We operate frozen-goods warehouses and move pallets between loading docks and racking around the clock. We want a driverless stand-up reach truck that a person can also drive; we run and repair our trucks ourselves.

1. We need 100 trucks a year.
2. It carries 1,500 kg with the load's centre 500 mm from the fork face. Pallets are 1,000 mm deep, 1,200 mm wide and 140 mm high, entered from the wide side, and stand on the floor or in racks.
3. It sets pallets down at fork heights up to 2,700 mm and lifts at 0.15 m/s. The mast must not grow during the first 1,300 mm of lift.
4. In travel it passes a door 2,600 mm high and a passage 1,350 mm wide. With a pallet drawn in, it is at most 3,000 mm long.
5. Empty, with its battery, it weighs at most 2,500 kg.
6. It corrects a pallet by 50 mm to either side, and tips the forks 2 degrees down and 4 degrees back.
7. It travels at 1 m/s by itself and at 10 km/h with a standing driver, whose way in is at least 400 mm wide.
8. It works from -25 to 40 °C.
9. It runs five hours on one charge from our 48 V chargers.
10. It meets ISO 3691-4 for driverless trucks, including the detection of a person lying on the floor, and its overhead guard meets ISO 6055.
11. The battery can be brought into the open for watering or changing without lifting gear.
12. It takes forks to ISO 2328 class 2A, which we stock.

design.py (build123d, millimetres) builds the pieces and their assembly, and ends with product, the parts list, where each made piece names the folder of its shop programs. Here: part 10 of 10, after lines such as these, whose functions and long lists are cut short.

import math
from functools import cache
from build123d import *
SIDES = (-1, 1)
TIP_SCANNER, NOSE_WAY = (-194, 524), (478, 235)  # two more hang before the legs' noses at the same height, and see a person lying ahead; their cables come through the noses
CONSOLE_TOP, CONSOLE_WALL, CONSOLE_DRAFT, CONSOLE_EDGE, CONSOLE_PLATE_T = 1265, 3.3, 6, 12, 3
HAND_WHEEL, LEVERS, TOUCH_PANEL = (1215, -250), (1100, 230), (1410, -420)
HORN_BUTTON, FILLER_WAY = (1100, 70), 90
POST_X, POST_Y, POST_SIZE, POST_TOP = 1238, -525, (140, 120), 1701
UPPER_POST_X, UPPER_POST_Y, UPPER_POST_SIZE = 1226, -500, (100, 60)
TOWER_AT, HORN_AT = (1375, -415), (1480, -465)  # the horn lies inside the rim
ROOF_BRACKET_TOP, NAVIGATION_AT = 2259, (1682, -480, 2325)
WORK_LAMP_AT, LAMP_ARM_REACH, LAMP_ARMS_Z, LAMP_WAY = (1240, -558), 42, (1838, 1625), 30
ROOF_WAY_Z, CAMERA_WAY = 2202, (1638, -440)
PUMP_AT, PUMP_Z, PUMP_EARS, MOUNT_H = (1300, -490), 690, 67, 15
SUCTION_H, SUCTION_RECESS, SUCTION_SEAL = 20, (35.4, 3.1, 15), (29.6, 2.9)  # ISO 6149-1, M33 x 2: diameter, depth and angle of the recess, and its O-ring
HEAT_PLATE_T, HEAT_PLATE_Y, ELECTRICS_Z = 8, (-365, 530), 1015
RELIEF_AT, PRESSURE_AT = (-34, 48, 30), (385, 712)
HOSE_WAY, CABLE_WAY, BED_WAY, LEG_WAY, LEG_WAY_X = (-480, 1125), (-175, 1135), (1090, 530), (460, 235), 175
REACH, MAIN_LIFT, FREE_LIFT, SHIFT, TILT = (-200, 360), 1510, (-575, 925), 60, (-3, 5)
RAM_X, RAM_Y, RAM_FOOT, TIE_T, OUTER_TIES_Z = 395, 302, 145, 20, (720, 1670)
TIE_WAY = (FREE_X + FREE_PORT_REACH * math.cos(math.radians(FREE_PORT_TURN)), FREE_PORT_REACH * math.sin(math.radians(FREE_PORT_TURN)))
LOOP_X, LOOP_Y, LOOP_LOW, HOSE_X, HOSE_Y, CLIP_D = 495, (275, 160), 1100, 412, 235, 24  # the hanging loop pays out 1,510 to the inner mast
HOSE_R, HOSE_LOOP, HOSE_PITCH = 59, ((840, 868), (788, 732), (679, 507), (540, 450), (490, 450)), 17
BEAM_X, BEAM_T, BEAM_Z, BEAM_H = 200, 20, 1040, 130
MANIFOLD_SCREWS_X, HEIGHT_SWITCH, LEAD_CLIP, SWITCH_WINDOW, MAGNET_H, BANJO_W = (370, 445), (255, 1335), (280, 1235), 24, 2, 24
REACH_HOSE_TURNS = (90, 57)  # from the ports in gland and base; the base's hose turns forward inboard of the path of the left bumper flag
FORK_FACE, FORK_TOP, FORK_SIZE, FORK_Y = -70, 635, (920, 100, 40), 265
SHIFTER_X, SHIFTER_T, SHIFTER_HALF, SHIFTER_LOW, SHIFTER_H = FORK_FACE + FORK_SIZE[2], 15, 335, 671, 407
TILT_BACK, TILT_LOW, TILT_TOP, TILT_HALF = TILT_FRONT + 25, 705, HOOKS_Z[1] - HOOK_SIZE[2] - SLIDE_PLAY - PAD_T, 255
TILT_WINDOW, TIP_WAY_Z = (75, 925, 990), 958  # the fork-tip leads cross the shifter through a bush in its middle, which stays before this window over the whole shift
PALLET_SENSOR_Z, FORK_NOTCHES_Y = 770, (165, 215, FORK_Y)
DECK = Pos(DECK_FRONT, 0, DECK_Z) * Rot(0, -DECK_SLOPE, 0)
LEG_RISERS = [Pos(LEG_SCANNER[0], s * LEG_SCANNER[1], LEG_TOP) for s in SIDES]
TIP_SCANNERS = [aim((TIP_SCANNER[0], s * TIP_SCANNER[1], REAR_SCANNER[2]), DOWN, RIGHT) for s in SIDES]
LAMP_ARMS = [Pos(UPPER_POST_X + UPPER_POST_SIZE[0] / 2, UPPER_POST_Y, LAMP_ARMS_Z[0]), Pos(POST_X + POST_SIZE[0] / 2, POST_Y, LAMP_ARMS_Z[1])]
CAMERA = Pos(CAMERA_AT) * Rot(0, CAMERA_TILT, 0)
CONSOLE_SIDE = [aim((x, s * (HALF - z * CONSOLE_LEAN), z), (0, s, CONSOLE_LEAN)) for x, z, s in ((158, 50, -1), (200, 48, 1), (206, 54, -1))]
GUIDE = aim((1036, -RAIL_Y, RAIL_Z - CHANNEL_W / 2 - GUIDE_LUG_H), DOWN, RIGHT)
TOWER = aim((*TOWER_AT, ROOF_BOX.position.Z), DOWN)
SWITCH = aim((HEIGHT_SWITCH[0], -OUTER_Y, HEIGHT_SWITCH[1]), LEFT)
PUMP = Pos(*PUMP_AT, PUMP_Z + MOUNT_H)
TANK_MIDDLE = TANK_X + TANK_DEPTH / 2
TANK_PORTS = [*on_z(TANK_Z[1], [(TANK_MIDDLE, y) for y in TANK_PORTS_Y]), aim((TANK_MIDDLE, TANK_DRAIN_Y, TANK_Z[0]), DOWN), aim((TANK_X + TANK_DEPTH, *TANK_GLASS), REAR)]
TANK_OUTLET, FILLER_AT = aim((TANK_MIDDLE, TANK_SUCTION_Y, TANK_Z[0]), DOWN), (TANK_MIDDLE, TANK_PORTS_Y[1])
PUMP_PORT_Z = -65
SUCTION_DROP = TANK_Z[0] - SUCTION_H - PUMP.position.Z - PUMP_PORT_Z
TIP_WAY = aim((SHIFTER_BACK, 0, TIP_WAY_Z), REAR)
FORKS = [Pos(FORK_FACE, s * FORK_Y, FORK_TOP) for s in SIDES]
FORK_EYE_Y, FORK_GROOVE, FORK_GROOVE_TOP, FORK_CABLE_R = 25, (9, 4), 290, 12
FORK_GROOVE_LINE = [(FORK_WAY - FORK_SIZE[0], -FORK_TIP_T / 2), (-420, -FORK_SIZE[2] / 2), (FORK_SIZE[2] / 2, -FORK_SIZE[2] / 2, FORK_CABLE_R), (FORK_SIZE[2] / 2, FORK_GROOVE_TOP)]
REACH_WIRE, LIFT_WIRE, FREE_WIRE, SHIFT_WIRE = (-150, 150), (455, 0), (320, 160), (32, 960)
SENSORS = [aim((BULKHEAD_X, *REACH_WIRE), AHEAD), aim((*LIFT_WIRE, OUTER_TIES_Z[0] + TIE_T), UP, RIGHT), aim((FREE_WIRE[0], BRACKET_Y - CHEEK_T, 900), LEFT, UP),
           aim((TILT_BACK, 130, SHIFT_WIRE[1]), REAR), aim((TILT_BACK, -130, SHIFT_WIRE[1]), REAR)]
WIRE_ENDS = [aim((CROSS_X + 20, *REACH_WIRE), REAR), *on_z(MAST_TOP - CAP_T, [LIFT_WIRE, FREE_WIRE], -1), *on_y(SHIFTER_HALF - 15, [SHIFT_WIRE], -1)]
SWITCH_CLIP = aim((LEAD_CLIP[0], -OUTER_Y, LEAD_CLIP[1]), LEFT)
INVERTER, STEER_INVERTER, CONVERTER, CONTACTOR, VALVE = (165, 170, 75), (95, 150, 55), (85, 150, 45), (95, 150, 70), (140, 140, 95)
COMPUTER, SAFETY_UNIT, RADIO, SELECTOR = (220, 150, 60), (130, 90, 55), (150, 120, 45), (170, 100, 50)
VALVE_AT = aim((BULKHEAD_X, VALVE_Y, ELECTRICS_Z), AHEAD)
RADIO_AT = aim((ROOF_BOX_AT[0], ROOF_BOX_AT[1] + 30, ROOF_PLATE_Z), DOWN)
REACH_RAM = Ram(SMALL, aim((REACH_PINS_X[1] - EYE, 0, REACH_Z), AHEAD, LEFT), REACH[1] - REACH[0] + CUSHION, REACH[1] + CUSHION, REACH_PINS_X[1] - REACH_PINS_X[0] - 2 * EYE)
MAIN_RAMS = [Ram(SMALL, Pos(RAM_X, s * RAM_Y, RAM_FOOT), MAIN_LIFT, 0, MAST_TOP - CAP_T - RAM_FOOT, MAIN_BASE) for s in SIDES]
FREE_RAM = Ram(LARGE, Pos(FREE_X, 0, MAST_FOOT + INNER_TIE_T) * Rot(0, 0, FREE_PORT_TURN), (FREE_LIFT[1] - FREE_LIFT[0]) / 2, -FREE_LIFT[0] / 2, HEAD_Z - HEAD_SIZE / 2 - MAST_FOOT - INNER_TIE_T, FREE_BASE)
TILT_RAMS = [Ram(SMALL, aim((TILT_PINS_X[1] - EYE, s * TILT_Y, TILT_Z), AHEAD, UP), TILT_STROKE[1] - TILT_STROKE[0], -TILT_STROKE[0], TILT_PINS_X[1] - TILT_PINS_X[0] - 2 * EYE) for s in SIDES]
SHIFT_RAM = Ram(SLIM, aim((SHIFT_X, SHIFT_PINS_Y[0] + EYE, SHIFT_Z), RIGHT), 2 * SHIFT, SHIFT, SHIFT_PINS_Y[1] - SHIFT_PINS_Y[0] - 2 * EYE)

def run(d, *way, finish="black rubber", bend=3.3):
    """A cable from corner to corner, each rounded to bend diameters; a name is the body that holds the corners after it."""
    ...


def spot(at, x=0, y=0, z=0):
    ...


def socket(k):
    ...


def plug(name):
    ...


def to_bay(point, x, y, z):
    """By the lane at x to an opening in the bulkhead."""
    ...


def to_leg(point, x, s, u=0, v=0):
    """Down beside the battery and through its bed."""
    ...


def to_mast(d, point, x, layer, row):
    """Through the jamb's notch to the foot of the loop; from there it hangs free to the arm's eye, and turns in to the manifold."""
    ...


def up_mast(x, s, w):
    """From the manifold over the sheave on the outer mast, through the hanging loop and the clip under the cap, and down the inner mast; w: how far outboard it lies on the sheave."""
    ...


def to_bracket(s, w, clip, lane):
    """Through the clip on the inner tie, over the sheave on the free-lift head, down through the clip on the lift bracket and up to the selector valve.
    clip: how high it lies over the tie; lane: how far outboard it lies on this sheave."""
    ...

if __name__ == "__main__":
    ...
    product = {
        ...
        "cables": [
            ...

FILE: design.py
            # Console
            *[run(6, *to_bay(plug("console"), 1035, 150 - 10 * k, 1110), (1035, 150 - 10 * k, 1215), (x, y, 1215), (x, y, CONSOLE_TOP)) for k, (x, y) in enumerate((LEVERS, HAND_WHEEL, TOUCH_PANEL))],
            *[run(5, *to_bay(plug("console"), 1020, 110 - 10 * k, 1110), (1020, 110 - 10 * k, 1200), (1030, math.copysign(440, at.position.Y), 1210), spot(DECK * at, z=-90), spot(DECK * at, z=-40)) for k, at in enumerate(CONSOLE_SIDE)],
            run(4, *to_bay(socket(3), 1028, 80, 1110), (1028, 80, 1200), (1038, -436, 1210), *(spot(DECK * CONSOLE_SIDE[2], 5, 0, z) for z in (-90, -40))),
            run(4, (*HORN_BUTTON, CONSOLE_TOP - 40), (*HORN_BUTTON, 1200), (LEVERS[0], LEVERS[1] - 4.5, 1200), (LEVERS[0], LEVERS[1] - 4.5, CONSOLE_TOP)),
            # Guard: up the near post
            run(9, *to_bay(plug("post"), 965, POST_Y, 1128), (1256, POST_Y, 1128), (1250, POST_Y, 1260), (UPPER_POST_X, UPPER_POST_Y, 1650), (UPPER_POST_X, UPPER_POST_Y, ROOF_WAY_Z), (1310, UPPER_POST_Y, ROOF_WAY_Z),
                (TOWER_AT[0] - 4, TOWER_AT[1], ROOF_WAY_Z + 8), (TOWER_AT[0] - 4, TOWER_AT[1], 2080), spot(RADIO_AT, z=90), spot(RADIO_AT, z=RADIO[2])),
            run(4, (1250, POST_Y, 1260), (*WORK_LAMP_AT, 1600), (*WORK_LAMP_AT, POST_TOP + 6)),
            *[run(4, (1250, POST_Y, 1260), (UPPER_POST_X + 8, y, z - 200), (UPPER_POST_X + 8, y, z - LAMP_WAY), spot(arm, LAMP_ARM_REACH, 0, -LAMP_WAY), spot(arm, LAMP_ARM_REACH, 0, -6))
              for arm, y, z in zip(LAMP_ARMS, (UPPER_POST_Y, POST_Y), LAMP_ARMS_Z)],
            run(5, spot(RADIO_AT, 10, 0, RADIO[2]), spot(RADIO_AT, 10, 0, 105), spot(TOWER, z=-48), spot(TOWER, z=-14)),
            run(4, spot(RADIO_AT, 5, 0, RADIO[2]), spot(RADIO_AT, 5, 0, 65), (TOWER_AT[0] - 1, TOWER_AT[1] - 7.5, 2104), (TOWER_AT[0] - 1, TOWER_AT[1] - 7.5, 2200), (HORN_AT[0] - 60, HORN_AT[1], 2200), (HORN_AT[0] - 28, HORN_AT[1], 2200)),
            *[run(6, spot(RADIO_AT, -10, 0, RADIO[2]), spot(RADIO_AT, -10, 0, 75), (TOWER_AT[0] + 5.5, TOWER_AT[1] + v, 2094), (TOWER_AT[0] + 5.5, TOWER_AT[1] + v, 2205), *end) for v, end in (
                (-4, [(*CAMERA_WAY, 2205), (*CAMERA_WAY, 2110), (1668, -450, 2080), spot(CAMERA, 0, -37, 90), spot(CAMERA, 0, -37, 44)]),
                (4, [(1640, -405, 2205), (1650, -405, NAVIGATION_AT[2]), (1650, NAVIGATION_AT[1] + 42, NAVIGATION_AT[2])]))],
            # Legs: scanners, guide sensor and reach encoder
            *[run(6, *to_leg(plug("legs"), 950, s, -15), (BED_WAY[0] - 15, s * BED_WAY[1], LEG_WAY[1]), (900, s * LEG_WAY[0], LEG_WAY[1]), (LEG_WAY_X, s * LEG_WAY[0], LEG_WAY[1]), (LEG_WAY_X, s * LEG_WAY[0], 335),
                  spot(riser, 75, 0, 65), spot(riser, 40, 0, 65)) for s, riser in zip(SIDES, LEG_RISERS)],
            *[run(6, (200, s * LEG_WAY[0], LEG_WAY[1]), (-85, s * LEG_WAY[0], LEG_WAY[1]), (-125, s * NOSE_WAY[0], NOSE_WAY[1]), (-178, s * NOSE_WAY[0], NOSE_WAY[1]), (-188, s * 452, 205), (-188, s * 452, 130),
                  spot(at, -40 * s, 0, 30)) for s, at in zip(SIDES, TIP_SCANNERS)],
            run(5, *to_leg(plug("legs"), 940, -1, 0, 20), (BED_WAY[0], -BED_WAY[1] - 20, 85), spot(GUIDE, -80, 0, 26), spot(GUIDE, -28, 0, 26)),
            run(5, *to_leg(plug("legs"), 932, -1, 18, 12), (BED_WAY[0] + 18, -BED_WAY[1] - 12, 100), (1160, -300, 100), spot(SENSORS[0], 0, 50, 30), spot(SENSORS[0], 0, 20, 30)),
            # Oil: tank, pump, valve, filter; reach cylinder
            run(34, *(spot(TANK_OUTLET, 0, y, SUCTION_H + SUCTION_DROP) for y in (45, 75)), *(spot(PUMP, 0, y, PUMP_PORT_Z) for y in (88, 58))),
            run(16, spot(PUMP, 55, 0, PUMP_PORT_Z), spot(PUMP, 130, 0, PUMP_PORT_Z), (1430, PUMP_AT[1], 1132), (1150, PUMP_AT[1], 1132), (1150, PUMP_AT[1], ELECTRICS_Z + 48)),
            run(16, (1150, -435, ELECTRICS_Z + 48), (1150, -435, 1128), (TANK_MIDDLE, -435, 1123), spot(TANK_PORTS[0], 0, -66, 38)),
            *[run(11, *to_leg(spot(VALVE_AT, 61, 24 * s, VALVE[2] - 40), 1060 + 8 * s, -1, 2 + 8 * s, -14), (BED_WAY[0] + 2 + 8 * s, 14 - BED_WAY[1], 95), *way, spot(port, z=turn), spot(port, z=20))
              for s, port, turn, way in zip(SIDES, REACH_RAM.ports[::-1], REACH_HOSE_TURNS, ([(1080, -300, 95)], [(1110, -300, 95), (1190, -56, 93), (1560, -56, 110), (1615, -82, 115)]))],
            # The loop to the mast: lift, two auxiliary hoses, drain and cable
            *[to_mast(*line) for line in (
                (16, spot(VALVE_AT, -61, -30, VALVE[2] - 40), 960, -1, 0), (14, spot(VALVE_AT, -61, 0, VALVE[2] - 40), 1000, 0, 0), (14, spot(VALVE_AT, -61, 30, VALVE[2] - 40), 1040, 1, 0),
                (14, spot(VALVE_AT, 61, 0, VALVE[2] - 40), 1020, 0.5, 1), (11, plug("mast"), 975, -0.5, 1))],
            # Main rams, and the lines up the mast
            *[run(14, "reach carriage", (436 + 18 * k, -368, 712), (436 + 18 * k, -368, 600), (436 + 18 * k, s * RAM_Y, 480 + 120 * k), spot(ram.ports[0], 0, 140, BANJO_W / 2), spot(ram.ports[0], 0, 30, BANJO_W / 2))
              for k, (s, ram) in enumerate(zip(SIDES, MAIN_RAMS))],
            *[run(10, *up_mast(425 - 3 * w, -1, w), *to_bracket(-1, w, CLIP_D / 2 + 2 + w, w), bend=5.2) for w in (-5.5, 5.5)],
            run(8, *up_mast(458, 1, -7.5), *to_bracket(1, -7.5, 6, 0), bend=6.5),
            run(15, *up_mast(442, 1, 4), (HOSE_X, HOSE_Y - 4, 1250), (*TIE_WAY, 980), (*TIE_WAY, FREE_RAM.ports[0].position.Z), spot(FREE_RAM.ports[0], z=30), bend=HOSE_R / 15),
            run(5, "reach carriage", (310, -368, 830), (318, -364, 1020), (378, -358, 1115), (362, -355, 1172), (322, -352, 1172), (322, -348, 1095), (LEAD_CLIP[0], -344, 1095),
                spot(SWITCH_CLIP, 0, -35, 4.5), spot(SWITCH_CLIP, 0, 20, 4.5), spot(SWITCH, 5, -40, 14), spot(SWITCH, 5, -18, 14)),
            run(4, "reach carriage", *((PRESSURE_AT[0] + u, -368, PRESSURE_AT[1] - v) for u, v in ((0, 50), (0, 75), (28, 75), (28, 0)))),
            run(5, "reach carriage", (465, -368, 790), (483, -368, 790), (480, -300, 790), (470, -90, 790), spot(SENSORS[1], -28, 0, 40)),
            run(5, "lift bracket", (256, 74, BEAM_Z - 32), (256, 74, 900), (268, FREE_WIRE[1], 900), spot(SENSORS[2], 0, 20, 40)),
            # Draw wires
            *[run(1, on, start, to, spot(end, z=8), finish="steel") for end, (on, start, to) in zip(WIRE_ENDS, (
                ("frame", spot(SENSORS[0], z=62), "reach carriage"), ("reach carriage", spot(SENSORS[1], z=62), "inner mast"),
                ("lift bracket", spot(SENSORS[2], 28, 0, 40), "inner mast"), ("tilt frame", spot(SENSORS[3], 28, 0, SHIFT_WIRE[0] - TILT_BACK), "shifter")))],
            # Selector valve to the tilt and shift cylinders, and to the sensors on the carriage
            *[run(8, "lift bracket", (240, s * (40 + 25 * k), BEAM_Z - 32), (240, s * (40 + 25 * k), 930), "tilt barrels", spot(port, z=90), spot(port, z=20)) for s, ram in zip(SIDES, TILT_RAMS) for k, port in enumerate(ram.ports)],
            *[run(8, "lift bracket", (240, 12 * s, BEAM_Z - 32), (240, 12 * s, 920), "tilt frame", spot(port, z=65), spot(port, z=20)) for s, port in zip(SIDES, SHIFT_RAM.ports)],
            *[run(5, "lift bracket", (250, 25 * s, BEAM_Z - 32), (250, 25 * s, 955), "tilt frame", spot(at, z=height + 45), spot(at, z=height)) for s, at, height in ((1, SENSORS[3], 62), (-1, SENSORS[4], 24))],
            run(5, "lift bracket", (250, 0, BEAM_Z - 32), (250, 0, 820), "tilt frame", (100, 0, 780), "shifter", (20, 0, PALLET_SENSOR_Z), (SHIFTER_X, 0, PALLET_SENSOR_Z)),
            *[run(3, "lift bracket", (232 + d, 22 * s, BEAM_Z - 32), (232 + d, 22 * s, 925 - d), (140, 8 * s, 925 - d), "shifter", spot(TIP_WAY, 2 * s, -d, 60),
                  (FORK_FACE + 20 + d, 2 * s, TIP_WAY_Z - d), spot(fork, 20 + d, -s * 80, 295 - d), spot(fork, 20 + d, -s * 48, 265), *(spot(fork, u + d * (n == 0), -s * 48, v - d) for n, (u, v, *_) in enumerate(FORK_GROOVE_LINE[2::-1])),
                  spot(fork, FORK_GROOVE_LINE[0][0] - 2.5, k * s * FORK_EYE_Y, FORK_GROOVE_LINE[0][1] - d), bend=FORK_CABLE_R / 3) for s, fork in zip(SIDES, FORKS) for k, d in zip(SIDES, (2, -2))],
        ],
        "show": [{"move": {"reach": 340, "tilt": 3}, "seconds": 0.8}, {"move": {"drive wheel": -200, "free lift": FREE_LIFT[1]}, "seconds": 1.2}, {"move": {"main lift": 1300}, "seconds": 1.2},
                 {"move": {"tilt": 0, "side shift": 50, "reach": -190}, "seconds": 1}, {"move": {"reach": 0, "side shift": 0}, "seconds": 0.6},
                 {"move": {"main lift": 0, "drive wheel": 0}, "seconds": 1.2}, {"move": {"free lift": 0, "steering": 80}, "seconds": 1}],
        "carries": [{"on": ["Fork-1", "Fork-2"], "newtons": 14700}, {"on": ["Floor-1"], "newtons": 1200}, {"on": ["Bumper top-1"], "newtons": 1200}],
        # The dowel holes of the gear lid are finish-reamed through the screwed-up pieces
        "tolerances": {"together": [["Gear pan", "Gear lid"], ["Gear lid", "Ring gear"]]},
        "spec": {"grams": 2250000, "volts": 48, "watts": 1800, "run_hours": 5, "celsius": [-25, 40],  # estimates: the mass without a load, and the mean draw in driverless work at 1 m/s
                 "loads": [{"in": "Free-lift barrel-1", "bar": 180}, {"in": "Main barrel-1", "bar": 180}],
                 "flows": [{"of": "oil", "bar": 180, "in": spot(FREE_RAM.ports[0], z=27), "out": spot(FREE_RAM.tube, z=40), "bore": 7}]},
    }
